**Product**
An AC servo motor with an 80 mm flange, a keyed shaft, a built-in absolute position encoder and short flying leads.

**Who needs it and why**
Builders of robots, packaging machines and small machine tools need a compact 750 W axis that drops into the standard mounting and runs from their present drives.

**Performance**
- 750 W: 2.39 N m rated at 3,000 r/min, 8.36 N m peak, 6,000 r/min at most
- Drive: 200 V class, 3.8 A rated, 13.9 A peak
- Shaft load: 392 N radial at mid-extension, 147 N axial either way
- Position: 23 bits a turn over RS-485 from 5 V; turns counted on a 3.6 V battery in the cable

**Must fit**
- 80 mm square face, pilot 70 h7 × 3 mm, four M5 bolts on a 90 mm circle, fitted from behind
- Shaft 19 h6, ending 35 mm from the face; key 6 × 6 × 22 mm; M5 end thread, 10 mm deep
- Cable sets with four-way and nine-way plugs at 4.14 mm pitch; at least 150 mm of free lead

**Limits**
- At most 110 mm behind the mounting face
- Rigid parts at most 60 mm above the shaft axis
- At most 2.6 kg

**Environment**
- Air up to 40 °C; the mounting cools like an aluminium plate of 305 × 305 × 12 mm
- IP65, except at shaft and plugs; the shaft end may face gear oil

**Volume and cost**
- 100,000 a year
- Works cost up to 65 euros

**Maker**
A motor factory with winding, potting, presses, turning, milling, gear cutting, grinding, heat treatment, welding and painting. Suppliers offer forgings, all common castings, extrusions, sintered parts, plastics, rubber, springs, circuit boards and cable.

The designer's answer:

## What the shaft asks for

At 3,000 r/min, 2.39 N m is 751 W. The peak is 3.5 times that, so the iron must not saturate early and the copper must shed heat well. The radial load acts 17.5 mm ahead of the mounting face. With bearing centres at 10 and 73 mm behind it, the front bearing carries 392 × 90.5 / 63 = 563 N and the rear one 171 N.

## Torque within 110 mm

The flange fixes the diameter, so torque must come from flux and length. I choose NdFeB magnets on the rotor's surface and a stack 45 mm long. With about 0.9 T in the gap and 176 turns a phase, the constant is 4.24 × 176 × 0.933 × 0.9 × 0.045 × 0.025 = 0.705 N m/A. A 40 mm stack would give 0.63 N m/A, and drag would leave 2.27 N m of it at 3.8 A, 5 per cent too little.

Ferrite magnets are cheaper but give about 0.35 T. The stack would grow to 45 × 0.9 / 0.35 = 116 mm and the body to about 170 mm, so they are out.

## Twelve teeth, wound apart

A one-piece core needs room in each slot for the winding needle, which leaves about 38 per cent copper. Twelve separate segments can be wound in the open. Each takes 44 turns of 0.7 mm wire: 16.9 mm² of copper in a 34 mm² half slot, or 50 per cent. With the winding cold, copper loss is then 3 × 3.8² × 0.95 = 41 W, against about 54 W for the needle-wound core.

Segments also nest well on the strip, which serves the cost aim. They are stamped from 0.5 mm M400-50A and interlocked in the die. Moulded PPS insulators cover the ends, and creased film lines the slots. A ring-shaped board joins the coils in star.

The wire carries 9.9 A/mm² at rated current, too much for a winding cooled only by air. Alumina-filled epoxy therefore fills the winding and leads its heat to the housing.

## Rotor

Ten poles face twelve teeth, so cogging repeats every 6°. The magnets stand in two rows staggered by half of that, 3°. Both half stacks are the same; the rear one is turned over, which sets the stagger.

At 6,000 r/min each 5.7 g magnet pulls with 0.0057 × 0.0222 × 628² = 50 N. An aramid band 0.2 mm thick backs up the bond. Outside it, 0.5 mm of running gap remains. Stamped stainless end plates have pockets for balancing putty.

## One casting from flange to winding

An extruded tube with a bolted front flange needs less tooling, but adds a machined joint in the heat path. At 100,000 a year and 65 euros, one A380 die casting wins. The mass limit also rules out iron: I estimate the aluminium housing at 0.32 kg, and iron would add about 0.5 kg and take the motor past 2.6 kg.

The casting has 0.52° of draft, and its front pocket and corners are cored. Recesses along all four corners let the M5 bolts and their driver in from behind. The stator is 0.09 mm larger than its 75 mm bore. Warming by 80 K takes away 9.8 × 10⁻⁶ × 75 × 80 = 0.06 mm, so 0.03 mm of grip is left at 100 °C.

## Bearings and shaft

The front bearing, a 6004, locates the shaft. A push, such as fitting a pulley, passes through the shaft's own retaining ring and ends on a solid shoulder in the housing; a pull ends on a retaining ring. The rear 6002 must slide as the parts warm. Directly in aluminium it would gain 9.8 × 10⁻⁶ × 32 × 80 = 0.025 mm of play, so it runs in a ground steel sleeve. A wave spring preloads both bearings with 95 N.

The shaft is C45, turned and ground. At the retaining-ring groove, bending gives 392 × 21.5 / 673 = 12.5 MPa before the notch effect. With notch factors of 5, and of 3 on the 6.2 MPa of peak torsion, that makes about 70 MPa; C45 endures about 250 MPa.

## Reading 23 bits

A magnet and sensor at the shaft end would be shorter and cheaper, but would not reach 23 bits. I use a glass disc with three tracks, lit by a collimated infrared lamp and read by a detector under the encoder board.

The disc's hub is drawn onto a ground 1:10 taper, which leaves no play. The disc is then centred by camera and bonded. A moulded PPS holder places lamp and board from one pilot in the bracket. A small ring magnet lets a battery-fed counter keep the turns.

## Leads and water

Both leads leave on top and run forward. Each has a crimped ferrule whose flange cannot pass the opening, so a pull does not reach the solder or the plug inside. The phase cores are soldered to three brass pins. The earth core lies in a loop, so it comes taut last.

An O-ring of 1 mm cord sits in a 0.75 mm gap at the bracket. Flat gaskets seal the cover and power outlet, and moulded collars round the screws limit their squeeze. Rubber grommets grip the leads. The shaft seal has its lip toward the gear oil. Cover, lead cap and outlet are moulded in flame-retardant PBT.

## Bought parts

Bearings, seals, retaining rings, wave spring, key, magnets, code disc, lamp, ferrules, plugs and screws are bought.

## Order of assembly and service

1. Wind the segments, close them round a mandrel and solder on the board.
2. Shrink the housing over them, fit terminals and earth, and pot.
3. Fit the front bearing and its ring, then the balanced rotor from behind.
4. Fit the shaft's ring and oil seal, then the bracket with sleeve, O-ring and spring.
5. Connect the power lead and close its outlet.
6. Build up the encoder, close its cover and clamp its lead.

Encoder and leads can be reached by removing screws. The potted winding cannot be repaired.

## Check against the brief

- **Rated torque and power:** not yet shown. At 3.8 A and with magnets at 90 °C, the gap gives 0.705 × 3.8 = 2.68 N m. In so hot a housing the magnets may reach 115 °C and lose 3 per cent of their flux, and drag takes up to 0.135 N m. That leaves 2.68 × 0.97 − 0.135 = 2.46 N m at the shaft, only 3 per cent over, on an estimated 0.9 T.
- **Peak torque:** not yet shown; 9.45 N m in the gap leaves 9.45 × 0.97 − 0.135 = 9.0 N m, 8 per cent over. A 40 mm stack would miss the peak by about 1 per cent even with cooler magnets. A field calculation up to 13.9 A and a brake test decide both; if either falls short, the stack must grow.
- **6,000 r/min:** to be tested. The motor gives 45 V per 1,000 r/min, so the drive reaches about 4,000 r/min, then must weaken the field. Whether present drives do so, and read this encoder, must be asked of the buyer.
- **Shaft loads:** to be tested. An inward push above the preload, which tolerances can lower to 70 N, shifts the shaft by the front bearing's end play; the detector's gap must be shown to take that. With full radial load and outward pull, the front bearing sees about 0.56 × 563 + 1.7 × 242 = 727 N; a 9.4 kN rating then gives some 12,000 h at 3,000 r/min.
- **Position and turn count:** to be tested. The detector's output drive and the standby current need checking against data sheets.
- **Mounting, shaft, key and plugs:** met as drawn: face 80 mm, pilot 69.98 × 3 mm, bolt circle 90 mm, shaft 18.99 × 35 mm with M5 × 10 mm, key 6 × 6 × 22 mm, plug pitch 4.14 mm.
- **Free lead:** met, about 180 mm for 150 mm.
- **Length:** met, 100.8 of 110 mm over the long cover screws.
- **Height:** met, 52.6 of 60 mm at the power outlet.
- **Mass:** met on paper, about 2.5 of 2.6 kg; the first motor must be weighed.
- **Heat at 40 °C:** to be tested. Full torque takes (2.39 + 0.135) / (0.705 × 0.97) = 3.7 A. I estimate 54 W of loss in the hot copper and 42 W of drag, and at 0.66 °C per watt a housing at 40 + 96 × 0.66 = 103 °C. Nitrile rubber stands only 100 °C, and the shaft seal's lip runs hotter than the housing. Seals, grommets and the outlet's gasket are therefore of FKM, which stands about 200 °C, and the cover's soft gasket is of silicone foam, both at a higher price. A heat run decides, above all for the encoder's parts and the 105 °C cables, which have little in hand. Unless it finds them within their ratings, both need a higher heat class. Metal this hot burns at a touch, so the fitting instructions call for a guard wherever hands can reach, and the labels bear the hot-surface sign in their print, which the model leaves out. A poorer mounting means less load.
- **IP65, and gear oil at the shaft:** to be tested.
- **Volume:** not yet shown. Die casting, moulding and stamping suit 100,000 a year, but machine time for 1.2 million coils must be worked out.
- **Cost:** not costed. The one-piece casting, nested segments and moulded covers serve it; the 45 mm stack and the dearer rubber do not. Parts and work must be priced before tools are ordered.

Guard note and sign must be ready before the first motor ships.

design.py (build123d, millimetres) builds the pieces and their assembly, and ends with product, the parts list, where each made piece names the folder of its shop programs. Its other words: bodies: what moves as one, the first standing still; joins: how the copies of a body hold; joints: a tree, each at 0 in the pose drawn; after: joints that move first; flexible: thin and springy; cables: drawn only; order: each copy with the way it comes from, and how far; show: about six seconds of the product at work; stands: false if it is held, hung or bolted down; mounted: what a wall, door or bench holds; along: threaded on before the wire is fixed; in_place: wound, tied or threaded where it sits; carries: the load of its use; yearly: how many are made in a year; spec: the ratings, loads, sizes and flows of such a product; drives: what moves each axis; tools: tool points with their payload; harnesses: wires and cables with their ends, holds and runs, cut to length; tolerances: datums, sizes and fits that matter, by piece. Part 1 of 2:

FILE: design.py
"""750 W AC servo motor: 80 mm flange, oil seal, keyed shaft, optical encoder, flying leads."""
from math import asin, atan2, cos, degrees, radians, sin, sqrt, tan

from build123d import *

# Round pieces have Z along the shaft, counted back from the mounting face, and Y upward.

# Flange: the standard 80 mm servo face, pilot 70 h7, four M5 bolts on a 90 mm circle
FLANGE, FLANGE_T, FLANGE_R = 80, 8, 5
EDGE_BREAK = 0.3  # on the mounting face's rim and bolt holes
PILOT_D, PILOT_H = 69.98, 3
BOLT_CIRCLE, BOLT_HOLE, BOLT_SEAT_D = 90, 6, 10.1  # the seats take ISO 7089 washers
FACE_GROOVE_R, FACE_GROOVE_W, FACE_GROOVE_DEPTH = 29.5, 5, 1
AXIS_Z = FLANGE / 2
STOCK, CAST_R, MOULD_R, LEAD_IN = 0.5, 0.8, 0.6, 0.4  # machining stock; inside radii of castings and mouldings; chamfer at seats

# Housing
HOUSING_END, HOUSING_DRAFT = 79, 0.52
RECESS, RECESS_R, BAND_R, ROOT_R = 13.6, 6.3, 4.3, 1.5
SEAL_D, SEAL_W, SHOULDER_BORE = 42, 5, 37.5
FRONT_BEARING_AT, BOSS_END, BOSS_D = 4, 18.8, 48
POCKET_D, POCKET_FLOOR, RIBS, RIB_W, RIB_END = 73, 1, 6, 2.8, 13
CORNER_CORE, CORNER_CORE_D, CORNER_CORE_L = (34.6, 21.6), 4.6, 12
REGISTER_D, REGISTER_AT, REGISTER_RAMP = 75.5, 67, 1.1  # a ramp of 20 degrees leads the O-ring in
TIE_SCREW, TIE_THREAD = (-35.5, 21), 11  # one of the four M4 bracket screws
WINDOW_X, WINDOW_L, WINDOW_W, WINDOW_R = 72.4, 5.6, 12, 2.7

# Bearings 6004 and 6002 (bore, outside, width, inner ring, ball), rings DIN 472 42 and DIN 471 20
FRONT_BEARING, REAR_BEARING, REAR_BEARING_AT = (20, 42, 12, 27, 6.35), (15, 32, 9, 20.4, 4.76), 68.5
FRONT_BEARING_END, REAR_BEARING_END = FRONT_BEARING_AT + FRONT_BEARING[2], REAR_BEARING_AT + REAR_BEARING[2]
BORE_GROOVE_D, BORE_GROOVE_W, BORE_RING_T = 44.5, 1.85, 1.75
SHAFT_GROOVE_D, SHAFT_GROOVE_W, SHAFT_RING_T = 19, 1.3, 1.2
FRONT_FIT, SEAL_BACK = 0.02, FRONT_BEARING_AT - BORE_RING_T  # seat N7; the seal stops on the circlip, whose groove has 5.15 of land
# The rear ring slides in a steel sleeve, whose bore closes to about G7 as it is pressed in. Its long lead-in keeps it clear of the bracket's stiff web
SLEEVE_D, SLEEVE_FIT, SLEEVE_LEAD, FLOAT_FIT = 36, 0.08, 4, 0.03
# Gapped wave spring of 53 N/mm: 1.8 of travel gives 95 N; bearing play and length tolerances leave 70 to 100 N
WAVES, WAVE_BORE, WAVE_T, WAVE_FREE, WAVE_FITTED, WAVE_SPLIT = 3, 25.1, 0.4, 3.8, 2, 6

# Stator: twelve segments, each wound with 44 turns of 0.7 mm wire
TEETH, STATOR_D, STATOR_BORE, SHRINK_FIT = 12, 75, 50, 0.09  # 0.03 of the fit is left at 100 C
STACK_AT, STACK, SHEET = 20.5, 45, 0.5
STACK_MIDDLE, STACK_END, SHEETS = STACK_AT + STACK / 2, STACK_AT + STACK, round(STACK / SHEET)
TOOTH_W, SHOE_W, SHOE_ROOT, SHOE_TIP, YOKE, SLOT_R = 6.8, 10, 26.1, 25.1, 33.5, 0.45
JOINT_AT, JOINT_R = 36.6, 0.4
DIMPLE_D, DIMPLE_H, DIMPLE_FIT, STATOR_DIMPLES = 1.5, 0.3, 0.01, [(0, 28), (0, 35)]  # half-sheared pegs lock each sheet into the one before
# The end sheets stand back from the slot. The insulator's skirt fills that step, and the liner laps it by 2.3
END_SHEETS, SKIRT_T, SKIRT_PLAY, LINER_END_PLAY = 5, 0.85, 0.02, 0.2
SKIRT_L, LINER_L = END_SHEETS * SHEET, STACK - 2 * LINER_END_PLAY
LINER_T, LINER_FLAP, PHASE_FLAP, PHASE_FLAP_L, FLAP_PLAY = 0.15, 2.6, 8.3, STACK + 6, 0.01
SADDLE_T, INNER_WALL_H, OUTER_WALL_H, APRON_R = 1, 4.3, 5.8, 36.3
INNER_WALL_W, OUTER_WALL_W, OUTER_WALL_T, WIRE_ENTRY = 12.6, 17.6, 1.1, -3.3
BARE_WIRE, WIRE, WINDING_PLAY, LAYERS = 0.7, 0.78, 0.05, (8, 8, 8, 8, 7, 4, 1)  # largest size over grade 2 enamel; turns in each layer
NEST, CROSSING = 0.68, 0.4  # what each nested layer adds to the coil's build, and to the radius of its corners, where the wires cross
COIL_W, COIL_L = TOOTH_W + 2 * (LINER_T + WINDING_PLAY), STACK + 2 * (SADDLE_T + WINDING_PLAY)
COIL_R, COIL_TOP = SADDLE_T + WINDING_PLAY, YOKE - LINER_T - WINDING_PLAY
COIL_SEAT = COIL_TOP - (LAYERS[0] + 1) * WIRE - WINDING_PLAY
# Both ends of a coil are wrapped round pins in the rear insulator; dip soldering takes the enamel off
PIN_D, PIN_SOCKET, COIL_PIN_L, PIN_FLOOR, PIN_POST_H, PIN_WALL, WRAPS = 1, 0.88, 6.5, 1.2, 3.5, 0.7, 1.75  # round pins bite into the flats of square holes
WRAP_R, WRAP_PITCH = (PIN_D + WIRE) / 2, WIRE + WINDING_PLAY
COIL_PINS = [(x, COIL_TOP + WIRE / 2 + WRAP_R) for x in (0, 4)]
GATE_FLAT = COIL_PINS[0][1] + PIN_D / 2 + PIN_WALL  # flush with the pins' post: a gate vestige of 0.5 clears the housing's shoulder
STATOR_TURN = 180 / TEETH + degrees(atan2(*COIL_PINS[1])) / 2  # the phase pins pass midway between two coils' pins
STAR_AT, STAR_T, STAR_D, STAR_BORE, PIN_HOLE = STACK_END + OUTER_WALL_H, 1.2, 72.8, 58, 1.3
PHASE_PITCH, PHASE_HOLE = 3.5, 0.8
PHASE_PADS = [(k * PHASE_PITCH, 34.6) for k in (-1, 0, 1)]
RESIN_END, RESIN_SHRINK = 74.2, 0.03

# Rotor: ten poles in two rows, staggered by half a cogging period
POLES, STAGGER, CORE_D, CORE_BORE = 10, 3, 42, 24
CORE_RIB_W, CORE_RIB_H, CORE_HOLES, CORE_HOLE_R, CORE_HOLE_D = 0.8, 0.6, 5, 16.5, 3
MAGNET_T, MAGNET_EDGE, MAGNET_ARC, BOND, BAND_T = 3.3, 1.3, 33.3, 0.03, 0.2
PLATE_D, PLATE_T, PLATE_HOLE_R, PLATE_HOLE_D = 47, 1, 19, 4

# Shaft: end 19 h6 x 35, key DIN 6885 A 6 x 6 x 22, tight in a keyway 6 P9
SHAFT_D, SHAFT_OUT, SHAFT_CHAMFER = 18.99, 35, 0.8
KEY, KEY_L, KEY_X, KEYWAY_W, KEYWAY_L, KEYWAY_DEPTH = 6, 22, -23, 5.97, 25, 3.5
END_THREAD, END_THREAD_L, TAIL_THREAD, TAIL_THREAD_L = 5, 10, 3, 7.5
JOURNAL_FIT, CORE_FIT, SEAL_TRACK_D = 0.01, 0.06, 19.98
FRONT_COLLAR_D, REAR_COLLAR_D, NECK_D = 26, 19, 12
TAIL_D, TAIL_AT, TAIL_END, TAIL_TAPER = 8, 83, 91.5, 1 / 10  # the encoder's hub locks on a ground taper

# Rear bracket
BRACKET_END, TIE_SEAT = 84.3, 81.3
BRACKET_W = FLANGE - 2 * HOUSING_END * tan(radians(HOUSING_DRAFT))
NOTCH, NOTCH_R = [(-46, 13.8), (-32.4, 17.4), (-27, 31.8), (-46, 31.8)], 4.2  # round each bracket screw
SPIGOT_D, SPIGOT_AT, SPIGOT_BORE = 75.46, 75, 69.6
ORING_AT, ORING_D, ORING_CORD, ORING_GROOVE = 76.3, 74, 1, 1.3  # the 72 x 1 ring is stretched by 3 per cent
WEB_AT, FLOOR, REAR_BOSS_AT, REAR_BOSS_D, CHAMBER_D = 79, 81.7, 68, 40, 67
NECK_BORE, HOLDER_PILOT_D, HOLDER_PILOT_H, HOLDER_SCREW_R, HOLDER_BOSS_AT = 12.6, 22, 1, 21.8, 77
TIE_CLEARANCE = 4.3
TIP_RELIEF, TIP_RELIEF_R = 0.4, 5  # two flutes in the spigot's nose clear the tips of the rear outlet screws

# Encoder cover, with the outlet of its lead
COVER_GASKET_T, COVER_SQUEEZE, STOP_WALL = 1, 0.35, 0.7  # collars round the screws set each gasket's squeeze
COVER_AT = BRACKET_END + COVER_GASKET_T - COVER_SQUEEZE
COVER_END, COVER_W, COVER_DRAFT, COVER_EDGE = 98.4, 79, 1.5, 0.9
CROWN_END, CROWN_D, CROWN_FOOT_D = 100.4, 50, 56
NOTCH_END, EAR_END, EAR_CORNER, EAR_R = 86.6, 88.7, (-17.3, 30.2), 3.5
SHORT_SCREW, LONG_SCREW, SHIELD_SCREW = (-21.3, 35.3), (-35.3, -21.6), (-10, 34.6)  # each has a twin across the axis
COVER_WALL, SHORT_HOLE, LONG_HOLE, SEAL_WASHER_D, SEAL_WASHER_T = 1.8, 3.5, 2.8, 4, 0.3
ROOM_CORNER_R, ROOF_R, EAR_SEAT_R = 1.5, COVER_WALL / 2, 0.25  # inside radii: between the walls, under the roof, at the shield's ears
TOWER_W, TOWER_TILT, TOWER_X, TOWER_Y, TOWER_NOSE_R = 20.6, 20, 88.7, 45.7, 5.5
TOWER_BACK, TOWER_STEP, TOWER_INSET = 5.7, 2, 0.3
CAP_T, CAP_SCREW, CAP_COLLAR_D, CAP_COLLAR_H = 2.3, 7.2, 8.4, 1
ENCODER_LEAD_D, POWER_LEAD_D, SKIN_T = 4.7, 6.4, 0.3
GROMMET_GRIP, CRIMPED_TO, FERRULE_T, FERRULE_L = 0.4, 0.91, 0.4, 2.6  # what a grommet takes off a lead's diameter, and the share that a crimp leaves
ENCODER_FERRULE_D, POWER_FERRULE_D = 6.8, 10.6  # their flanges can't pass the openings of cap and outlet
GLAND_X, GLAND_D, GLAND_DEPTH, GLAND_SQUEEZE, LEAD_WAY_X, LEAD_HOLE = 89.2, 7.8, 3, 0.1, 90.2, 5.6
TOWER_WEB = (87.3, 93.3)
PILOT_HOLE, PILOT_DEPTH = 1.8, 7  # for tapping screws 2.2

# Encoder
HUB_D, HUB_HOLE, HUB_FLANGE_D, HUB_FLANGE_T, HUB_AT, HUB_FLOOR, HUB_END, HUB_FIT = 12, 3.4, 20, 1.5, 84, 92, 93.5, 0.012
DISC_AT, DISC_D, DISC_T, DISC_PLAY, TRACK_R, COUNT_D, COUNT_T = 88.5, 36, 1, 0.1, 14.5, 18, 1.3  # the play is the room to centre the tracks
HOLDER_D, HOLDER_T, BOARD_AT, BOARD_T, BOARD_BORE, BOARD_SCREW_HOLE = 54, 1.5, 91.5, 1.6, 14, 2.5
BOARD_D, HOLDER_PAD_D = HOLDER_D, HOLDER_D + 1
POST_R, POST_D, POST_ANGLES, SOCKET_Y = 23.3, 4.8, (50, 150, 300), 17
PEG_HOLE, PEG_PLAY, PEG_H, PEG_DEPTH, PEG_POST_D = 2, 0.03, 1.5, 1.7, 3
PEG_ANGLES, HOLDER_PEG = (25, 205), (0, 19.5)  # two pegs place the board, one clocks the holder
LAMP_W, LAMP_L, LAMP_T, LAMP_FLOOR, LAMP_LEG_R, LAMP_PITCH, LAMP_HOLE = 4.8, 5.8, 1.6, 0.8, 21.5, 2.54, 0.9
LAMP_Y = -TRACK_R - (LAMP_L - LAMP_W) / 2
BEAM_D, LENS_INDEX, DIE_H = 4.2, 1.55, 0.9
SHIELD_D, SHIELD_T, SHIELD_EAR_R, SHIELD_DISH_D, SHIELD_DISH_H, SHIELD_COLLAR, SHIELD_PLAY = 64, 1.2, 2.5, 48, 1.8, 0.8, 0.3

# Power outlet; heights count from the shaft's axis
OUTLET_FROM, OUTLET_TO, OUTLET_W, OUTLET_SEAT, OUTLET_FOOT, OUTLET_TOP = 57, 77.9, 34, 39.2, 40, 52.6
OUTLET_BEVEL, OUTLET_RIDGE, OUTLET_EAVE, OUTLET_BLEND = 4.4, 70, 47.9, 0.5
NOSE_FROM, NOSE_R, LEAD_Y = 54.3, 5.9, 44.8
SEAT_FROM, SEAT_W, SEAT_R = NOSE_FROM - 0.5, OUTLET_W + 2, 4.5
OUTLET_SCREW_Y, OUTLET_SCREW_SEAT, OUTLET_NOTCH_R, OUTLET_HOLE = 14.3, 47.5, 2.5, 2.4
OUTLET_SCREWS = [(x, side * OUTLET_SCREW_Y) for x in (63.4, 75.2) for side in (-1, 1)]
OUTLET_WALL, OUTLET_GASKET_T, GROMMET_R, GROMMET_LIP, FORK_T = 1.5, 1, 4.5, 1, 1
GROMMET_END = OUTLET_FROM + OUTLET_WALL + 0.2 + GROMMET_LIP
EARTH, EARTH_SCREW_L, LUG_T, LUG_TURN, LUG_REACH, LUG_RISE = (69.3, 11.6), 4, 0.6, 240, 3.9, 3.2
TERMINAL_FROM, TERMINAL_TO, TERMINAL_W, TERMINAL_TOP, BARRIER_T, BARRIER_H = 68, 75.8, 13, 41.2, 0.9, 4.8
PHASE_PIN_X, PHASE_PIN_FOOT, PHASE_PIN_R, PHASE_PIN_LEG = STAR_AT + STAR_T + PIN_D / 2, 31.5, 1.5, 2.5

PLUG_PITCH, PLUG_L = 4.14, 24  # Mini-Universal MATE-N-LOK
LABEL_X, LABEL_L, LABEL_H, LABEL_T = 39.8, 33, 14.7, 0.1

PITCH = {2: 0.4, 2.5: 0.45, 3: 0.5, 4: 0.7, 5: 0.8}
UP, FLIP = (Align.CENTER, Align.CENTER, Align.MIN), Rot(0, 180, 0)
TOWER = Plane((0, TOWER_Y, TOWER_X), x_dir=(1, 0, 0), z_dir=(0, cos(radians(TOWER_TILT)), -sin(radians(TOWER_TILT))))


def level(z):
    return Plane.XY.offset(z)


def polar(r, angle):
    return r * cos(radians(angle)), r * sin(radians(angle))


def around(point, count, start=0):
    """The point, repeated evenly round the axis."""
    return [tuple(Vector(point).rotate(Axis.Z, start + 360 * k / count))[:2] for k in range(count)]


def drill_depth(d, thread):
    """Depth of the tap drill's full diameter under a blind thread."""
    return thread + 3 * PITCH[d]


def half_section(points, rounded=()):
    """A face through (radius, z) points, to be revolved; the corners with those numbers get the castings' radius."""
    with BuildSketch(Plane.XZ) as section:
        with BuildLine():
            Polyline(*points, close=True)
        make_face()
        for k in rounded:
            fillet(section.vertices().sort_by_distance((*points[k], 0))[0], CAST_R)
    return section.sketch


def tapped_hole(d, thread):
    """A blind tapped hole that runs from the origin to -Z."""
    core, deep = (d - PITCH[d]) / 2, drill_depth(d, thread)
    with BuildPart() as hole:
        revolve(half_section([(0, 0), (d / 2, 0), (d / 2, -thread), (core, -thread), (core, -deep), (0, -deep - 0.6 * core)]), Axis.Z)
    return hole.part


def body_outline(width, z, proud=0):
    """The square with four recessed corners that housing, bracket and cover share."""
    inset, band = (FLANGE - width) / 2, width - 2 * RECESS
    with BuildSketch(level(z)) as outline:
        Rectangle(width + proud, band)
        Rectangle(band, width + proud)
        corners = outline.vertices().sort_by_distance((0, 0, 0))
        fillet(corners[4:], BAND_R - inset)
        fillet(outline.vertices().sort_by_distance((0, 0, 0))[:4], RECESS_R + inset)
    return outline.sketch


def screw_notches(z):
    with BuildSketch() as notch:
        Polygon(*NOTCH, align=None)
        fillet(notch.vertices().sort_by_distance((0, 0, 0))[0], NOTCH_R)
    with BuildSketch(level(z)) as notches:
        with PolarLocations(0, 4):
            add(notch.sketch)
    return notches.sketch


def make_ring(bore, outside, height):
    with BuildPart() as ring:
        with BuildSketch():
            Circle(outside / 2)
            Circle(bore / 2, mode=Mode.SUBTRACT)
        extrude(amount=height)
    return ring.part


# ---------------------------------------------------------------- housing and bracket

CORNER_CORES = around(CORNER_CORE, 4) + around(CORNER_CORE[::-1], 4)


def front_pocket(inset=0):
    """The room between bearing boss and wall, crossed by ribs"""
    boss, wall, floor = BOSS_D / 2 + inset, POCKET_D / 2 - inset, POCKET_FLOOR + inset
    with BuildPart() as pocket:
        revolve(half_section([(boss + 0.7, floor), (wall - 0.8, floor), (wall, STACK_AT + STOCK), (boss - 0.1, STACK_AT + STOCK)]), Axis.Z)
        with BuildSketch():
            with PolarLocations((BOSS_D + POCKET_D) / 4, RIBS):
                Rectangle(18, RIB_W + 2 * inset)
        extrude(amount=RIB_END + inset, taper=2.5, mode=Mode.SUBTRACT)
        fillet(pocket.edges().filter_by_position(Axis.Z, 0, RIB_END + STOCK), CAST_R)
    return pocket.part


def housing_casting():
    seat, bore, shoulder = (d / 2 - STOCK for d in (FRONT_BEARING[1], STATOR_D, SHOULDER_BORE))
    front, back = -PILOT_H - STOCK, HOUSING_END + STOCK
    with BuildPart() as casting:
        with BuildSketch(level(-STOCK)):
            Rectangle(FLANGE + 10, FLANGE + 10)
        extrude(amount=FLANGE_T + STOCK)
        extrude(body_outline(FLANGE, 0, proud=0.1), back, taper=HOUSING_DRAFT)
        fillet(casting.faces().filter_by(Axis.Z).sort_by(Axis.Z)[1].inner_wires()[0].edges(), ROOT_R)
        with BuildSketch(level(-STOCK)):
            RectangleRounded(FLANGE, FLANGE, FLANGE_R)
        extrude(amount=back + 2, taper=HOUSING_DRAFT, mode=Mode.INTERSECT)
        with BuildSketch(level(-STOCK)):
            Circle(PILOT_D / 2 + STOCK + 0.1)
        extrude(amount=-PILOT_H, taper=3)
        revolve(half_section([
            (0, front), (seat + 0.2, front), (seat - 0.5, FRONT_BEARING_END - STOCK), (shoulder - 0.1, FRONT_BEARING_END - STOCK),
            (shoulder + 0.2, BOSS_END + STOCK), (BOSS_D / 2 + 1, BOSS_END + STOCK), (BOSS_D / 2 + 1, STACK_AT + STOCK), (bore - 0.6, STACK_AT + STOCK),
            (REGISTER_D / 2 - 0.3, back), (0, back)], rounded=(2,)), Axis.Z, mode=Mode.SUBTRACT)
        add(front_pocket(), mode=Mode.SUBTRACT)
        inner, outer, floor = FACE_GROOVE_R - FACE_GROOVE_W / 2, FACE_GROOVE_R + FACE_GROOVE_W / 2, FACE_GROOVE_DEPTH - PILOT_H
        revolve(half_section([(inner, front), (outer, front), (outer - 0.6, floor), (inner + 0.6, floor)], rounded=(2, 3)), Axis.Z, mode=Mode.SUBTRACT)
        with BuildSketch(level(FLANGE_T)):
            with PolarLocations(BOLT_CIRCLE / 2, 4, 45):
                Circle(BOLT_HOLE / 2 - 0.3)
        extrude(amount=-FLANGE_T - STOCK, taper=3, mode=Mode.SUBTRACT)
        with BuildSketch(level(FLANGE_T)):  # flat seats for the bolts' washers
            with PolarLocations(BOLT_CIRCLE / 2, 4, 45):
                Circle(BOLT_SEAT_D / 2)
        extrude(amount=ROOT_R, taper=-2, mode=Mode.SUBTRACT)
        with BuildSketch(level(-STOCK)):  # the eight corner columns are cored out from the mounting face
            with Locations(CORNER_CORES):
                Circle(CORNER_CORE_D / 2)
        extrude(amount=CORNER_CORE_L + STOCK, taper=3, mode=Mode.SUBTRACT)
    return casting.part


# Turned contours as (radius, z)
PILOT_CONTOUR = [(PILOT_D / 2 - LEAD_IN, -PILOT_H), (PILOT_D / 2, LEAD_IN - PILOT_H), (PILOT_D / 2, 0)]
FRONT_SEAT_R = (FRONT_BEARING[1] - FRONT_FIT) / 2
SEAT_CONTOUR = [(SEAL_D / 2 + LEAD_IN, -PILOT_H), (SEAL_D / 2, 0.8 - PILOT_H), (SEAL_D / 2, SEAL_BACK), (FRONT_SEAT_R, SEAL_BACK + 1),
                (FRONT_SEAT_R, FRONT_BEARING_END), (SHOULDER_BORE / 2, FRONT_BEARING_END), (SHOULDER_BORE / 2, BOSS_END + 1)]
STATOR_CONTOUR = [(REGISTER_D / 2 + LEAD_IN, HOUSING_END), (REGISTER_D / 2, HOUSING_END - REGISTER_RAMP), (REGISTER_D / 2, REGISTER_AT),
                  (STATOR_D / 2, REGISTER_AT - 1), (STATOR_D / 2, STACK_AT)]
BOSS_CONTOUR = [(BOSS_D / 2 + 1, BOSS_END + 1), (BOSS_D / 2 + 1, BOSS_END)]  # the potting mandrel seals on this face


def bored(contour):
    """All that lies inside a turned contour."""
    return half_section([(0, contour[0][1]), *contour, (0, contour[-1][1])])


def turned_off(contour, face):
    """All that lies outside a turned contour, and the stock before its face."""
    return half_section([(0, face), (0, contour[0][1]), *contour, (FLANGE, contour[-1][1]), (FLANGE, face)])


def make_housing():
    tie_hole = tapped_hole(4, TIE_THREAD)
    with BuildPart() as housing:
        add(housing_casting())
        revolve(turned_off(PILOT_CONTOUR, -PILOT_H - 1), Axis.Z, mode=Mode.SUBTRACT)
        split(bisect_by=level(HOUSING_END), keep=Keep.BOTTOM)
        for contour in (SEAT_CONTOUR, STATOR_CONTOUR, BOSS_CONTOUR):
            revolve(bored(contour), Axis.Z, mode=Mode.SUBTRACT)
        with Locations(level(FRONT_BEARING_AT - BORE_GROOVE_W)):
            Cylinder(BORE_GROOVE_D / 2, BORE_GROOVE_W, align=UP, mode=Mode.SUBTRACT)
        with Locations([(*place, HOUSING_END) for place in around(TIE_SCREW, 4)]):
            add(tie_hole, mode=Mode.SUBTRACT)
        with PolarLocations(BOLT_CIRCLE / 2, 4, 45):
            Cylinder(BOLT_HOLE / 2, FLANGE_T, align=UP, mode=Mode.SUBTRACT)
        mounting_face = housing.faces().filter_by(Axis.Z).filter_by_position(Axis.Z, -0.1, 0.1)[0]
        bolt_mouths = [e for e in mounting_face.edges().filter_by(GeomType.CIRCLE) if abs(e.radius - BOLT_HOLE / 2) < 0.01]
        chamfer([*mounting_face.outer_wire().edges(), *bolt_mouths], EDGE_BREAK)
        # Milled seat of the power outlet, with its window and its threads
        seat = Plane((0, OUTLET_SEAT, 0), x_dir=(0, 0, 1), z_dir=(0, 1, 0))
        with BuildSketch(seat):
            with Locations((SEAT_FROM, 0)):
                RectangleRounded(40, SEAT_W, SEAT_R, align=(Align.MIN, Align.CENTER))
        extrude(amount=2, mode=Mode.SUBTRACT)
        with BuildSketch(seat):
            with Locations((WINDOW_X, 0)):
                RectangleRounded(WINDOW_L, WINDOW_W, WINDOW_R)
            with Locations(OUTLET_SCREWS):
                Circle(2 / 2)
            with Locations(EARTH):
                Circle(3 / 2)
        extrude(amount=-7, mode=Mode.SUBTRACT)
    return housing.part


POCKET_END = REAR_BEARING_END + WAVE_FITTED
REAR_SEAT_R, SLEEVE_R, SLEEVE_BORE = SLEEVE_D / 2, (SLEEVE_D + SLEEVE_FIT) / 2, REAR_BEARING[1] + FLOAT_FIT
SPIGOT_CONTOUR = [(SPIGOT_D / 2 - LEAD_IN, SPIGOT_AT), (SPIGOT_D / 2, SPIGOT_AT + LEAD_IN), (SPIGOT_D / 2, HOUSING_END)]
REAR_SEAT_CONTOUR = [(REAR_SEAT_R + LEAD_IN, REAR_BOSS_AT), (REAR_SEAT_R, REAR_BOSS_AT + LEAD_IN), (REAR_SEAT_R, POCKET_END),
                     (NECK_BORE / 2, POCKET_END), (NECK_BORE / 2, BRACKET_END)]
SLEEVE_CONTOUR = [(REAR_SEAT_R - 0.3, POCKET_END), (SLEEVE_R, POCKET_END - SLEEVE_LEAD), (SLEEVE_R, REAR_BOSS_AT)]
SLEEVE_INSIDE = [(SLEEVE_BORE / 2 + LEAD_IN, REAR_BOSS_AT), (SLEEVE_BORE / 2, REAR_BOSS_AT + LEAD_IN), (SLEEVE_BORE / 2, POCKET_END)]


def bracket_casting():
    parting, back, pad = HOUSING_END - STOCK, BRACKET_END + STOCK, FLOOR + STOCK
    with BuildPart() as notches:
        extrude(screw_notches(TIE_SEAT), 5, taper=-3)
        fillet(notches.edges().group_by(Axis.Z)[0], 0.6)
    with BuildPart() as casting:
        extrude(body_outline(BRACKET_W, parting), back - parting, taper=1.5)
        add(notches.part, mode=Mode.SUBTRACT)
        revolve(half_section([(0, parting), (SPIGOT_BORE / 2 - 0.2, parting), (SPIGOT_BORE / 2 - 0.7, WEB_AT), (0, WEB_AT)]), Axis.Z, mode=Mode.SUBTRACT)
        revolve(half_section([(SPIGOT_BORE / 2 - 0.2, parting), (SPIGOT_BORE / 2 + 0.1, SPIGOT_AT), (SPIGOT_D / 2 + 0.4, SPIGOT_AT),
                              (SPIGOT_D / 2 + 0.6, parting)]), Axis.Z)
        with BuildSketch(level(SPIGOT_AT)):
            aside = degrees(asin(2 * OUTLET_SCREW_Y / SPIGOT_D))
            with Locations([polar(SPIGOT_D / 2 - TIP_RELIEF + TIP_RELIEF_R, 90 + side * aside) for side in (-1, 1)]):
                Circle(TIP_RELIEF_R)
        extrude(amount=ORING_AT + ORING_GROOVE / 2 - SPIGOT_AT, taper=3, mode=Mode.SUBTRACT)
        revolve(half_section([(0, REAR_BOSS_AT), (REAR_BOSS_D / 2, REAR_BOSS_AT), (REAR_BOSS_D / 2 + 0.5, WEB_AT - 1),
                              (REAR_BOSS_D / 2 + 1.5, WEB_AT), (0, WEB_AT)]), Axis.Z)
        with BuildSketch(level(WEB_AT)):
            with PolarLocations(HOLDER_SCREW_R - 1, 2):
                SlotOverall(8.4, 6.4)
        extrude(amount=HOLDER_BOSS_AT - WEB_AT, taper=5)
        # Bearing pocket, shaft passage and encoder chamber with the holder's pad and pilot
        revolve(half_section([
            (0, REAR_BOSS_AT), (REAR_SEAT_R - 0.3, REAR_BOSS_AT), (REAR_SEAT_R - 0.85, POCKET_END - STOCK),
            (NECK_BORE / 2 - 0.4, POCKET_END - STOCK), (NECK_BORE / 2 - 0.8, FLOOR + HOLDER_PILOT_H),
            (HOLDER_PILOT_D / 2 + 0.4, FLOOR + HOLDER_PILOT_H), (HOLDER_PILOT_D / 2 + 0.6, pad), (HOLDER_PAD_D / 2, pad),
            (HOLDER_PAD_D / 2 + 0.5, FLOOR - 0.3), (CHAMBER_D / 2 - 1, FLOOR - 0.3), (CHAMBER_D / 2 - 0.3, FLOOR + 0.4),
            (CHAMBER_D / 2, back), (0, back)], rounded=(2,)), Axis.Z, mode=Mode.SUBTRACT)
    return casting.part


BRACKET_THREADS = {3: around(SHORT_SCREW, 2), 2: around(LONG_SCREW, 2), 2.5: around((HOLDER_SCREW_R, 0), 2)}


def make_rear_bracket():
    with BuildPart() as bracket:
        add(bracket_casting())
        revolve(half_section([*SPIGOT_CONTOUR, (FLANGE, HOUSING_END), (FLANGE, SPIGOT_AT)]), Axis.Z, mode=Mode.SUBTRACT)
        with BuildSketch(level(ORING_AT)):
            Circle(FLANGE / 2)
            Circle(ORING_D / 2, mode=Mode.SUBTRACT)
        extrude(amount=ORING_GROOVE, mode=Mode.SUBTRACT)
        revolve(bored(REAR_SEAT_CONTOUR), Axis.Z, mode=Mode.SUBTRACT)
        split(bisect_by=level(BRACKET_END), keep=Keep.BOTTOM)
        with BuildSketch(level(FLOOR)):
            Circle(HOLDER_PAD_D / 2 + 1)
            Circle(HOLDER_PILOT_D / 2, mode=Mode.SUBTRACT)
        extrude(amount=2, mode=Mode.SUBTRACT)
        with BuildSketch(level(BRACKET_END)):
            for d, places in {**BRACKET_THREADS, TIE_CLEARANCE: around(TIE_SCREW, 4)}.items():
                with Locations(places):
                    Circle(d / 2)
        extrude(amount=HOLDER_BOSS_AT - BRACKET_END, mode=Mode.SUBTRACT)
        with Locations((*HOLDER_PEG, FLOOR)):
            Hole(PEG_HOLE / 2, PEG_DEPTH)
    return bracket.part


def make_bearing_sleeve():
    with BuildPart() as sleeve:
        revolve(half_section(SLEEVE_CONTOUR + SLEEVE_INSIDE), Axis.Z)
    return sleeve.part


def make_label():
    with BuildPart() as label:
        with BuildSketch():
            RectangleRounded(LABEL_L, LABEL_H, 0.5)
        extrude(amount=LABEL_T)
    return label.part


# ---------------------------------------------------------------- stator

def lamination(outline, dimples, pierced):
    """A sheet with pits above and pegs below. The first of a stack is pierced instead, so that the stacks part in the die."""
    with BuildPart() as sheet:
        extrude(outline, SHEET, dir=(0, 0, 1))
        with BuildSketch(level(SHEET)):
            with Locations(dimples):
                Circle(DIMPLE_D / 2)
        extrude(amount=-SHEET if pierced else -DIMPLE_H, mode=Mode.SUBTRACT)
        if not pierced:
            with BuildSketch():
                with Locations(dimples):
                    Circle((DIMPLE_D + DIMPLE_FIT) / 2)
            extrude(amount=-DIMPLE_H)
    return sheet.part


def segment_outline(setback=0):
    """Shoe, tooth and yoke, standing back by so much from both slots."""
    half, outer = 180 / TEETH, (STATOR_D + SHRINK_FIT) / 2
    shoe, tooth, yoke = SHOE_W / 2 - 2 * setback, TOOTH_W / 2 - setback, YOKE + setback
    side = [(shoe, 20), (shoe, SHOE_TIP), (tooth, SHOE_ROOT - 0.6 * setback), (tooth, yoke), (yoke * tan(radians(half)), yoke), polar(outer + 5, 90 - half)]
    with BuildSketch() as outline:
        Polygon(*side, *[(-x, y) for x, y in reversed(side)], align=None)
        fillet([v for v in outline.vertices() if abs(abs(v.X) - tooth) < 0.01], SLOT_R)
        Circle(outer, mode=Mode.INTERSECT)
        Circle(STATOR_BORE / 2, mode=Mode.SUBTRACT)
        with Locations(polar(JOINT_AT, 90 + half)):  # rib, and groove for the neighbour's rib
            Circle(JOINT_R)
        with Locations(polar(JOINT_AT, 90 - half)):
            Circle(JOINT_R + 0.02, mode=Mode.SUBTRACT)
    return outline.sketch


def make_stator_lamination():
    return lamination(segment_outline(), STATOR_DIMPLES, pierced=False)


def make_stator_end_lamination():
    return lamination(segment_outline(SKIRT_T), STATOR_DIMPLES, pierced=False)


def make_stator_first_lamination():
    return lamination(segment_outline(SKIRT_T), STATOR_DIMPLES, pierced=True)


def insulator_walls(grow=0):
    """Plans and heights of what stands on the core's end: the coil's two supports, the pins' post and the apron on the yoke."""
    face, half, near = YOKE - LINER_T, OUTER_WALL_W / 2, PIN_D / 2 + PIN_WALL
    back, (first, last) = face + OUTER_WALL_T, (Vector(pin) for pin in COIL_PINS)
    with BuildSketch() as inner:
        with Locations((0, COIL_SEAT)):
            Rectangle(INNER_WALL_W, 1.8, align=(Align.CENTER, Align.MAX))
        Circle(STATOR_BORE / 2 + 0.2, mode=Mode.SUBTRACT)
    with BuildSketch() as outer:  # the wire comes down to the tooth between this wall and the post
        Polygon((WIRE_ENTRY, back), (-half, back), (-half, face), (WIRE_ENTRY - 1.2, face), (WIRE_ENTRY, face + 0.5), align=None)
    with BuildSketch() as post:
        Polygon((first.X - near, face), (half, face), (half, back), (last.X + near, last.Y + near), (first.X - near, first.Y + near), align=None)
    with BuildSketch() as apron:
        with Locations((0, face)):
            Rectangle(OUTER_WALL_W, 5, align=(Align.CENTER, Align.MIN))
        Circle(APRON_R, mode=Mode.INTERSECT)
    return [(inner.sketch, INNER_WALL_H + grow), (outer.sketch, OUTER_WALL_H + grow), (post.sketch, PIN_POST_H + grow), (apron.sketch, SADDLE_T + grow)]


def make_end_insulator():
    outer, full, stepped = YOKE - LINER_T, segment_outline(), segment_outline(SKIRT_T - SKIRT_PLAY)
    with BuildPart() as insulator:
        with BuildSketch(Plane.XZ.offset(0.3 - COIL_SEAT)) as saddle:
            Rectangle(TOOTH_W + 2 * LINER_T, SADDLE_T, align=(Align.CENTER, Align.MIN))
            fillet(saddle.vertices().group_by(Axis.Y)[-1], SADDLE_T - 0.05)
        extrude(amount=COIL_SEAT - outer - 0.6)
        for plan, height in insulator_walls():
            extrude(plan, height, taper=1)
        with BuildSketch():  # opening through which the resin joins coil and core
            with Locations((0, (COIL_SEAT + outer) / 2)):
                RectangleRounded(4.4, 5.4, 0.5)
        extrude(amount=SADDLE_T, taper=-2, mode=Mode.SUBTRACT)
        with BuildSketch():  # flat on the apron's rim, for the gate
            with Locations((0, GATE_FLAT)):
                Rectangle(OUTER_WALL_W, 1, align=(Align.CENTER, Align.MIN))
        extrude(amount=SADDLE_T, taper=-1, mode=Mode.SUBTRACT)
        with BuildSketch():  # a skirt in each slot, along shoe, tooth and yoke
            add(full)
            add(stepped, mode=Mode.SUBTRACT)
            Rectangle(OUTER_WALL_W, STATOR_D, mode=Mode.INTERSECT)
            Circle(STATOR_BORE / 2 + 0.2, mode=Mode.SUBTRACT)
        extrude(amount=SKIRT_L, dir=(0, 0, -1))
        with BuildSketch(level(PIN_FLOOR)):
            with Locations(COIL_PINS):
                Rectangle(PIN_SOCKET, PIN_SOCKET)
        extrude(amount=PIN_POST_H, mode=Mode.SUBTRACT)
    return insulator.part


def make_coil_pin():
    with BuildPart() as pin:
        Cylinder(PIN_D / 2, COIL_PIN_L, align=UP)
        chamfer(pin.edges().filter_by(GeomType.CIRCLE), 0.3)
    return pin.part


# The liner's back lies on shoe, tooth and yoke. Its last flap is held open for winding, and then covers the coil in the middle of the slot.
SHOE_SLOPE = Vector((SHOE_W - TOOTH_W) / 2, SHOE_TIP - SHOE_ROOT).normalized()
SLOT_MIDDLE = Vector(polar(1, 90 - 180 / TEETH))
SLOT_ROOT, SLOT_BACK = Vector(TOOTH_W / 2, SHOE_ROOT), Vector(YOKE * tan(radians(180 / TEETH)) - FLAP_PLAY, YOKE)
LINER_WAY = [SLOT_ROOT + SHOE_SLOPE * LINER_FLAP, SLOT_ROOT, Vector(TOOTH_W / 2, YOKE), SLOT_BACK, SLOT_BACK - SLOT_MIDDLE * PHASE_FLAP]
FLAP_TONGUE = PHASE_FLAP - 1  # so much of the flap runs on between the end turns


def liner_section():
    normals = [(b - a).normalized().cross(Vector(0, 0, 1)) for a, b in zip(LINER_WAY, LINER_WAY[1:])]
    mitres = [(a + b) / (1 + a.dot(b)) for a, b in zip(normals[:1] + normals, normals + normals[-1:])]
    front = [point + mitre * LINER_T for point, mitre in zip(LINER_WAY, mitres)]
    with BuildSketch() as section:
        with BuildLine():
            FilletPolyline(*LINER_WAY, radius=SLOT_R)
            FilletPolyline(*front, radius=SLOT_R - LINER_T)
            Line(LINER_WAY[0], front[0])
            Line(LINER_WAY[-1], front[-1])
        make_face()
    return section.sketch


def make_slot_liner():
    with BuildPart() as liner:
        extrude(liner_section(), LINER_L / 2, both=True)
        with BuildSketch(Plane(LINER_WAY[-1], x_dir=SLOT_MIDDLE, z_dir=(0, 0, 1))):
            Rectangle(FLAP_TONGUE, LINER_T, align=Align.MIN)
        extrude(amount=PHASE_FLAP_L / 2, both=True)
    return liner.part


WRAP_Z = STACK / 2 + PIN_POST_H + WIRE / 2
WIRE_START, WIRE_HEADING = Vector(COIL_PINS[0]) + Vector(-WRAP_R, 0, WRAP_Z + WRAPS * WRAP_PITCH), Vector(0, 1, 0)


def wire_beds():
    """Layer and row of each straight on the tooth: rear, left, front, right and so on. Rows count inward from the yoke."""
    beds = [(0, -1), (0, 0)]
    for layer, turns in enumerate(LAYERS):
        for k in range(turns):
            rows = [turns - k if k else beds[-1][1], *[turns - k - 0.5] * 3] if layer % 2 else [k, k, k, k + 1]
            beds += [(layer, row) for row in rows]
    return beds[:-2]


def winding():
    """The wire's way from pin to pin, as bends: (axis, angle, radius, shift along the axis, straight that follows).
    In the slots and at the rear each layer lies in the grooves of the one below; the wire climbs to the next layer in the front end turn."""
    inward, down = Vector(0, -1, 0), Vector(0, 0, -1)
    wrap, quarters = (90, WRAP_R, WRAP_PITCH / 4), round(4 * WRAPS)
    way = [*[(down, *wrap, 0)] * (quarters - 1), (down, *wrap, COIL_W / 2 - COIL_R - 2 * WIRE),
           (inward, 90, WIRE, 0, PIN_POST_H - COIL_R - 2 * WIRE), (-inward, 90, WIRE, 0, 0)]
    layers, rows = zip(*wire_beds())
    steps = [0, *[b - a for a, b in zip(rows, rows[1:])]]
    reach = [((COIL_W if k % 2 else COIL_L) + WIRE) / 2 + layer * (WIRE if k % 4 == 2 else NEST) for k, layer in enumerate(layers)]
    radii = [COIL_R + WIRE / 2 + (layer + (layer > layers[k - 1])) * CROSSING for k, layer in enumerate(layers)]  # a climb takes a wider bend
    way += [(inward, 90, radii[k], steps[k] * WIRE, reach[k - 1] + reach[k + 1] - radii[k] - radii[k + 1]) for k in range(1, len(rows) - 1)]
    to_pin = Vector(COIL_PINS[1]) - Vector(reach[-1], COIL_TOP - WIRE / 2)
    tangent = to_pin.normalized().rotate(Axis.Z, -degrees(asin(WRAP_R / to_pin.length)))
    return [*way, (inward, 90, radii[-1], 0, reach[-2] - radii[-1] + WRAP_Z - WIRE),
            (tangent.cross(down), 90, WIRE, 0, sqrt(to_pin.length ** 2 - WRAP_R ** 2) - WIRE), *[(-down, *wrap, 0)] * quarters]


def make_coil():
    here, heading = WIRE_START, WIRE_HEADING
    section = Face(Wire.make_circle(BARE_WIRE / 2, Plane(here, x_dir=(1, 0, 0), z_dir=heading)))
    skin, stretches = [section], []
    for way, angle, r, shift, straight in winding():
        onward = way.cross(heading)
        hinge = Axis(here + onward * r, way)
        sections = [section.rotate(hinge, angle * n / 5).translate(way * shift * n / 5) for n in range(6)]
        stretches.append(Solid.make_loft([s.outer_wire() for s in sections]) if shift else Solid.revolve(section, angle, hinge))
        section, here, heading = sections[-1], here + (heading + onward) * r + way * shift, onward
        if straight:
            stretches.append(Solid.extrude(section, heading * straight))
            section, here = section.translate(heading * straight), here + heading * straight
    skin += [section, *[max(stretch.faces(), key=lambda face: face.area) for stretch in stretches]]
    with BuildPart() as coil:
        add(Solid(Shell(skin)), clean=False)
    return coil.part


def wound_tooth(grow):
    """The room that one segment takes in the resin, with its insulators, liners, coil and pins."""
    end = STACK / 2
    side = [(SHOE_W / 2 + grow, 20), (SHOE_W / 2 + grow, SHOE_TIP - 0.1), LINER_WAY[0] + Vector(0.1, -0.15), LINER_WAY[-1] + Vector(0.02, -grow),
            SLOT_MIDDLE * STATOR_D + Vector(0.02, 0)]
    side = [Vector(point) for point in side]
    with BuildPart() as room:
        with BuildSketch():
            Polygon(*side, *[(-p.X, p.Y) for p in reversed(side)], align=None)
        extrude(amount=end, both=True)
        for layer in range(len(LAYERS)):
            rows, build, front = 1 + max(row for k, row in wire_beds() if k == layer), WIRE + layer * NEST, (layer + 1) * WIRE
            with BuildSketch(Plane.XZ.offset(-COIL_TOP - 2 * WINDING_PLAY)):
                with Locations((0, (build - front) / 2)):
                    RectangleRounded(COIL_W + 2 * build, COIL_L + build + front, COIL_R + WIRE + layer * CROSSING)
            extrude(amount=rows * WIRE + 4 * WINDING_PLAY)
        with BuildSketch():
            with Locations(Plane(LINER_WAY[-1], x_dir=SLOT_MIDDLE, z_dir=(0, 0, 1))):
                Rectangle(FLAP_TONGUE + grow, 2 * (LINER_T + grow), align=(Align.MIN, Align.CENTER))
        extrude(amount=PHASE_FLAP_L / 2 + grow, both=True)
        for plan, height in insulator_walls(grow):
            for place in (Pos(0, 0, end), Pos(0, 0, -end) * FLIP):
                extrude(place * plan, height)
        with Locations([(*pin, end) for pin in COIL_PINS]):
            Cylinder(WRAP_R + WIRE / 2 + grow, OUTER_WALL_H, align=UP)
            Cylinder(PIN_D / 2 + grow, PIN_FLOOR + COIL_PIN_L + grow, align=UP)
        with BuildSketch(level(end)):  # the wire's two ends, on their way to the pins
            with Locations((WIRE_ENTRY - 2, COIL_TOP + 0.8)):
                Rectangle(COIL_W / 2 + build + 2.1 - WIRE_ENTRY, 3.2, align=(Align.MIN, Align.CENTER))
        extrude(amount=PIN_POST_H + WIRE + grow)
    return room.part


def make_encapsulation():
    """Resin, fed under vacuum at the foot of a plain mandrel that fills the stator's bore and seals on the bearing boss.
    It rises past both rims of the connection board and covers every joint."""
    tooth = wound_tooth(RESIN_SHRINK)
    with BuildPart() as resin:
        add(front_pocket(RESIN_SHRINK))
        with Locations(level(STACK_AT)):
            Cylinder(STATOR_D / 2 - RESIN_SHRINK, RESIN_END - STACK_AT, align=UP)
        with Locations(level(BOSS_END)):
            Cylinder(STATOR_BORE / 2, HOUSING_END, align=UP, mode=Mode.SUBTRACT)
        with Locations(level(STACK_MIDDLE)):
            with PolarLocations(0, TEETH, STATOR_TURN):
                add(tooth, mode=Mode.SUBTRACT)
        with Locations(level(STAR_AT)):
            add(make_ring(STAR_BORE, STAR_D, STAR_T), mode=Mode.SUBTRACT)
        for foot, d, places in ((PHASE_PIN_FOOT, PIN_D, [(x, PHASE_PIN_X) for x, _ in PHASE_PADS]), (OUTLET_SEAT + LUG_T - EARTH_SCREW_L, 3, [EARTH[::-1]])):
            with BuildSketch(Plane.XZ.offset(RESIN_SHRINK - foot)):
                with Locations(places):
                    Circle(d / 2 + RESIN_SHRINK)
            extrude(amount=-10, mode=Mode.SUBTRACT)
    return resin.part


def make_connection_board():
    with BuildPart() as board:
        with BuildSketch():
            Circle(STAR_D / 2)
            Circle(STAR_BORE / 2, mode=Mode.SUBTRACT)
            with Locations([place for pin in COIL_PINS for place in around(pin, TEETH, STATOR_TURN)]):
                Circle(PIN_HOLE / 2, mode=Mode.SUBTRACT)
            with Locations(PHASE_PADS):
                Circle(PHASE_HOLE / 2, mode=Mode.SUBTRACT)
        extrude(amount=STAR_T)
    return board.part


# ---------------------------------------------------------------- rotor

def tail_r(z):
    return (TAIL_D - (z - TAIL_AT) * TAIL_TAPER) / 2


TAIL_CONTOUR = [(tail_r(z), z) for z in (TAIL_AT, TAIL_END)]
# Steps of the shaft as (diameter, from, to)
SHAFT_STEPS = [
    (SHAFT_D, -SHAFT_OUT, -PILOT_H),
    (SEAL_TRACK_D, -PILOT_H, FRONT_BEARING_AT - SHAFT_GROOVE_W),
    (SHAFT_GROOVE_D, FRONT_BEARING_AT - SHAFT_GROOVE_W, FRONT_BEARING_AT),
    (FRONT_BEARING[0] + JOURNAL_FIT, FRONT_BEARING_AT, FRONT_BEARING_END),
    (FRONT_COLLAR_D, FRONT_BEARING_END, STACK_AT - PLATE_T),
    (CORE_BORE + CORE_FIT, STACK_AT - PLATE_T, STACK_END + PLATE_T + 0.5),  # knurled
    (REAR_COLLAR_D, STACK_END + PLATE_T + 0.5, REAR_BEARING_AT),
    (REAR_BEARING[0] + JOURNAL_FIT, REAR_BEARING_AT, REAR_BEARING_END + 0.5),
    (NECK_D, REAR_BEARING_END + 0.5, TAIL_AT)]
SHAFT_CHAMFERS = {0: (SHAFT_CHAMFER, 0), 1: (LEAD_IN, 0), 5: (0, LEAD_IN), 7: (0, LEAD_IN)}  # by step: front, back
GROUND_STEPS = (0, 1, 3, 7)


def shaft_contour(stock=0):
    """The shaft's outline, with that grinding stock on the ground steps and the taper."""
    points = []
    for k, (d, start, end) in enumerate(SHAFT_STEPS):
        front, back = SHAFT_CHAMFERS.get(k, (0, 0))
        more = stock if k in GROUND_STEPS else 0
        points += [(d / 2 - front, start), (d / 2 + more, start + front + more)] if front else [(d / 2 + more, start)]
        points += [(d / 2 + more, end - back - more), (d / 2 - back, end)] if back else [(d / 2 + more, end)]
    tip = TAIL_END - LEAD_IN - stock
    return [*points, (tail_r(TAIL_AT) + stock, TAIL_AT), (tail_r(tip) + stock, tip), (tail_r(TAIL_END) - LEAD_IN, TAIL_END)]


def make_shaft():
    end_hole, tail_hole = tapped_hole(END_THREAD, END_THREAD_L), tapped_hole(TAIL_THREAD, TAIL_THREAD_L)
    with BuildPart() as shaft:
        revolve(bored(shaft_contour()), Axis.Z)
        with BuildSketch(Plane.XZ.offset(KEYWAY_DEPTH - SHAFT_D / 2)):
            with Locations((0, -SHAFT_OUT)):
                SlotOverall(2 * KEYWAY_L, KEYWAY_W, rotation=90)
        extrude(amount=-KEY, mode=Mode.SUBTRACT)
        with Locations(Location((0, 0, -SHAFT_OUT), (180, 0, 0))):
            add(end_hole, mode=Mode.SUBTRACT)
        with Locations((0, 0, TAIL_END)):
            add(tail_hole, mode=Mode.SUBTRACT)
    return shaft.part


def make_key():
    with BuildPart() as key:
        with BuildSketch():
            SlotOverall(KEY_L, KEY)
        extrude(amount=KEY)
        chamfer(key.edges().filter_by(Plane.XY), 0.3)
    return key.part


ROTOR_DIMPLES = around((0, -CORE_HOLE_R), CORE_HOLES)


def rotor_outline():
    """The ribs lie half the stagger off the holes. With the rear stack turned over, the press's pins pass through both and set the stagger."""
    with BuildSketch() as outline:
        Circle(CORE_D / 2)
        with PolarLocations(CORE_D / 2, POLES, (360 / POLES - STAGGER) / 2):  # ribs that space the magnets
            RectangleRounded(2 * CORE_RIB_H, CORE_RIB_W, 0.25)
        Circle(CORE_BORE / 2, mode=Mode.SUBTRACT)
        with PolarLocations(CORE_HOLE_R, CORE_HOLES, 90):
            Circle(CORE_HOLE_D / 2, mode=Mode.SUBTRACT)
    return outline.sketch


def make_rotor_lamination():
    return lamination(rotor_outline(), ROTOR_DIMPLES, pierced=False)


def make_rotor_first_lamination():
    return lamination(rotor_outline(), ROTOR_DIMPLES, pierced=True)

def make_magnet():
    seat, half = CORE_D / 2, MAGNET_ARC / 2
    with BuildPart() as magnet:
        with BuildSketch():
            with BuildLine():
                inner = ThreePointArc(polar(seat + BOND, -half), (seat + BOND, 0), polar(seat + BOND, half))
                outer = ThreePointArc(polar(seat + MAGNET_EDGE, -half), (seat + MAGNET_T, 0), polar(seat + MAGNET_EDGE, half))
                Line(inner @ 0, outer @ 0)
                Line(inner @ 1, outer @ 1)
            make_face()
        extrude(amount=STACK / 2)
    return magnet.part


def make_balance_plate():
    with BuildPart() as plate:
        with BuildSketch():
            Circle(PLATE_D / 2)
            Circle(CORE_BORE / 2, mode=Mode.SUBTRACT)
            with PolarLocations(PLATE_HOLE_R, POLES, 180 / POLES):  # pockets for balancing putty
                Circle(PLATE_HOLE_D / 2, mode=Mode.SUBTRACT)
        extrude(amount=PLATE_T)
    return plate.part


# ---------------------------------------------------------------- encoder

HUB_CONTOUR = [(HUB_D / 2, HUB_AT), (HUB_D / 2, DISC_AT - HUB_FLANGE_T), (HUB_FLANGE_D / 2, DISC_AT - HUB_FLANGE_T),
               (HUB_FLANGE_D / 2, DISC_AT), (HUB_D / 2, DISC_AT), (HUB_D / 2, HUB_END - LEAD_IN), (HUB_D / 2 - LEAD_IN, HUB_END)]
HUB_INSIDE = [(tail_r(HUB_AT) + LEAD_IN, HUB_AT), *[(tail_r(z) - HUB_FIT / 2, z) for z in (HUB_AT + LEAD_IN, HUB_FLOOR)], (HUB_HOLE / 2, HUB_FLOOR)]


def make_encoder_hub():
    with BuildPart() as hub:
        revolve(half_section([*HUB_CONTOUR, (HUB_HOLE / 2, HUB_END), *reversed(HUB_INSIDE)]), Axis.Z)
    return hub.part


POSTS, BOARD_PEGS = ([polar(POST_R, angle) for angle in angles] for angles in (POST_ANGLES, PEG_ANGLES))


def make_optics_holder():
    height = BOARD_AT - FLOOR
    with BuildPart() as peg:
        Cylinder((PEG_HOLE - PEG_PLAY) / 2, PEG_H, align=UP)
        chamfer(peg.edges().sort_by(Axis.Z)[-1], 0.3)
    with BuildPart() as holder:
        with BuildSketch():
            Circle(HOLDER_D / 2)
        extrude(amount=height, taper=1)
        with BuildSketch(level(height)):
            Circle(HOLDER_D / 2 - HOLDER_T)
        extrude(amount=HOLDER_T - height, taper=1, mode=Mode.SUBTRACT)
        fillet(holder.faces().filter_by(Axis.Z).sort_by(Axis.Z)[1].edges(), MOULD_R)
        with BuildSketch(level(HOLDER_T)):  # posts for the board
            for d, angles in ((POST_D, POST_ANGLES), (PEG_POST_D, PEG_ANGLES)):
                for angle in angles:
                    with PolarLocations(POST_R + 0.4, 1, angle):
                        SlotOverall(POST_D + 1.2, d + 0.2)
        extrude(amount=height - HOLDER_T, taper=1)
        with Locations(*[Pos(*place, height) for place in BOARD_PEGS], Pos(HOLDER_PEG) * FLIP):
            add(peg.part)
        with BuildSketch(level(LAMP_FLOOR)):  # pocket that locates the lamp
            with Locations((0, LAMP_Y)):
                Rectangle(LAMP_W + 0.05, LAMP_L + 0.05)
            with Locations((0, -LAMP_LEG_R - 1)):
                Rectangle(LAMP_PITCH + 1, LAMP_L, align=(Align.CENTER, Align.MIN))
        extrude(amount=HOLDER_T - LAMP_FLOOR, taper=-5, mode=Mode.SUBTRACT)
        with BuildSketch():
            Circle((HOLDER_PILOT_D + PEG_PLAY) / 2)
            with PolarLocations(HOLDER_SCREW_R, 2):
                Circle(2.8 / 2)
        extrude(amount=HOLDER_T, mode=Mode.SUBTRACT)
        with BuildSketch(level(height)):
            with Locations(POSTS):
                Circle(PILOT_HOLE / 2)
        extrude(amount=-PILOT_DEPTH, taper=0.5, mode=Mode.SUBTRACT)
    return holder.part


LAMP_LEGS = [(side * LAMP_PITCH / 2, -LAMP_LEG_R) for side in (-1, 1)]


def make_lamp():
    """The die sits in the far focus of an ellipsoid of eccentricity 1 / n, whose light leaves parallel."""
    long = BEAM_D / 2 / sqrt(1 - LENS_INDEX ** -2)
    centre = DIE_H + long / LENS_INDEX
    with BuildPart() as lamp:
        with Locations((0, LAMP_Y)):
            Box(LAMP_W, LAMP_L, LAMP_T, align=UP)
        with BuildSketch(Plane.XZ.offset(TRACK_R)):
            with Locations((0, centre)):
                Ellipse(BEAM_D / 2, long)
                Rectangle(BEAM_D, 2 * long, align=Align.MIN, mode=Mode.INTERSECT)
                Rectangle(BEAM_D / 2, centre, align=(Align.MIN, Align.MAX))
        revolve(axis=Axis((0, -TRACK_R, 0), (0, 0, 1)))
        with Locations([(x, y - 0.25, 0.2) for x, y in LAMP_LEGS]):
            Box(0.5, LAMP_LEG_R - TRACK_R, 0.5, align=(Align.CENTER, Align.MIN, Align.MIN))
            Box(0.5, 0.5, BOARD_AT + BOARD_T - FLOOR - LAMP_FLOOR + 0.6, align=(Align.CENTER, Align.MIN, Align.MIN))
    return lamp.part


def make_encoder_board():
    with BuildPart() as board:
        with BuildSketch():
            Circle(BOARD_D / 2)
            Circle(BOARD_BORE / 2, mode=Mode.SUBTRACT)
            with Locations(POSTS):
                Circle(BOARD_SCREW_HOLE / 2, mode=Mode.SUBTRACT)
            with Locations(BOARD_PEGS):
                Circle(PEG_HOLE / 2, mode=Mode.SUBTRACT)
            with Locations(LAMP_LEGS):
                Circle(LAMP_HOLE / 2, mode=Mode.SUBTRACT)
        extrude(amount=BOARD_T)
    return board.part


def shield_outline():
    with BuildSketch() as ear:
        reach = Vector(SHIELD_SCREW).length
        SlotCenterToCenter(2 * reach, 2 * SHIELD_EAR_R, rotation=Vector(1, 0).get_angle(Vector(SHIELD_SCREW)))
        Circle(SHIELD_D / 2)
        fillet([v for v in ear.vertices() if abs(Vector(v).length - SHIELD_D / 2) < 0.01 and abs(v.Y) > 1], 1.5)
    return ear.sketch


def make_shield():
    top, foot = SHIELD_DISH_D / 2, SHIELD_DISH_D / 2 + SHIELD_DISH_H
    with BuildPart() as shield:
        extrude(shield_outline(), SHIELD_T)
        with Locations((0, 0, SHIELD_T)):
            Cone(foot, top, SHIELD_DISH_H, align=UP)
        Cone(foot, top, SHIELD_DISH_H, align=UP, mode=Mode.SUBTRACT)
        with Locations([(*place, -SHIELD_COLLAR) for place in around(SHIELD_SCREW, 2)]):
            Cylinder((2 + SHIELD_T) / 2, SHIELD_COLLAR, align=UP)
            Hole(2 / 2)
    return shield.part


# ---------------------------------------------------------------- cover and outlets

COVER_HOLES = {SHORT_HOLE: around(SHORT_SCREW, 2), LONG_HOLE: around(LONG_SCREW, 2)}


def stop_collar(hole, height):
    """A collar under a screw hole, which reaches through the gasket to the metal."""
    with BuildPart() as collar:
        revolve(half_section([(hole / 2, 0), (hole / 2 + STOP_WALL, 0), (hole / 2 + STOP_WALL - 0.02, -height), (hole / 2 + 0.02, -height)]), Axis.Z)
    return collar.part


def ear_recesses(z):
    with BuildSketch(level(z)) as recesses:
        with PolarLocations(0, 2):
            with Locations(EAR_CORNER):
                RectangleRounded(16, 16, EAR_R, align=(Align.MAX, Align.MIN))
    return recesses.sketch


def tower_pockets(z, height):
    """The tower is cored out on both sides of the web that takes the cap's screws"""
    with BuildSketch(level(z)) as pockets:
        with Locations([(side * 6.4, COVER_W / 2 + 0.1) for side in (-1, 1)]):
            RectangleRounded(4.4, height, 0.8, align=(Align.CENTER, Align.MIN))
    return pockets.sketch


def cover_hollows():
    """All that is open toward the bracket: the room, one wall inside the outline, then notches and screw holes."""
    outline, notches, recesses = body_outline(COVER_W, 0), screw_notches(0), ear_recesses(0)
    inside = COVER_END - COVER_WALL
    with BuildPart() as ear_seat:  # the roof's radius is smaller at the shield's ears, so that they lie flat
        Cylinder(SHIELD_EAR_R + SHIELD_PLAY, SHIELD_T, align=UP)
        fillet(ear_seat.edges().sort_by(Axis.Z)[-1], EAR_SEAT_R)
    with BuildPart() as room:
        with BuildSketch(level(COVER_AT)):
            add(outline)
            add(notches, mode=Mode.SUBTRACT)
            add(recesses, mode=Mode.SUBTRACT)
            with PolarLocations(0, 2):
                with Locations((LONG_SCREW[0] + 1.8, LONG_SCREW[1] + 1.8)):
                    RectangleRounded(10, 10, 1.2, align=Align.MAX, mode=Mode.SUBTRACT)
            offset(amount=-COVER_WALL - ROOM_CORNER_R)
            offset(amount=ROOM_CORNER_R)
        extrude(amount=inside - COVER_AT, taper=COVER_DRAFT)
        fillet(room.faces().sort_by(Axis.Z)[-1].edges(), ROOF_R)
        with Locations([(*place, inside - SHIELD_T) for place in around(SHIELD_SCREW, 2)]):
            add(ear_seat.part)
        with Locations(level(inside)):
            Cone(CROWN_FOOT_D / 2 - 0.8, CROWN_D / 2 - 0.8, CROWN_END - COVER_END, align=UP)
        extrude(screw_notches(COVER_AT), NOTCH_END - COVER_AT, taper=3)
        extrude(tower_pockets(COVER_AT, 3.4), TOWER_WEB[0] - COVER_AT, taper=COVER_DRAFT)
        # The corners behind the bracket screws are cored out
        for d, places, end in ((4.9, around(TIE_SCREW, 4), inside), (SHORT_HOLE, around(SHORT_SCREW, 2), EAR_END),
                               (LONG_HOLE, around(LONG_SCREW, 2) + around(SHIELD_SCREW, 2), COVER_END)):
            with BuildSketch(level(COVER_AT)):
                with Locations(places):
                    Circle(d / 2)
            extrude(amount=end - COVER_AT, taper=1)
    return room.part
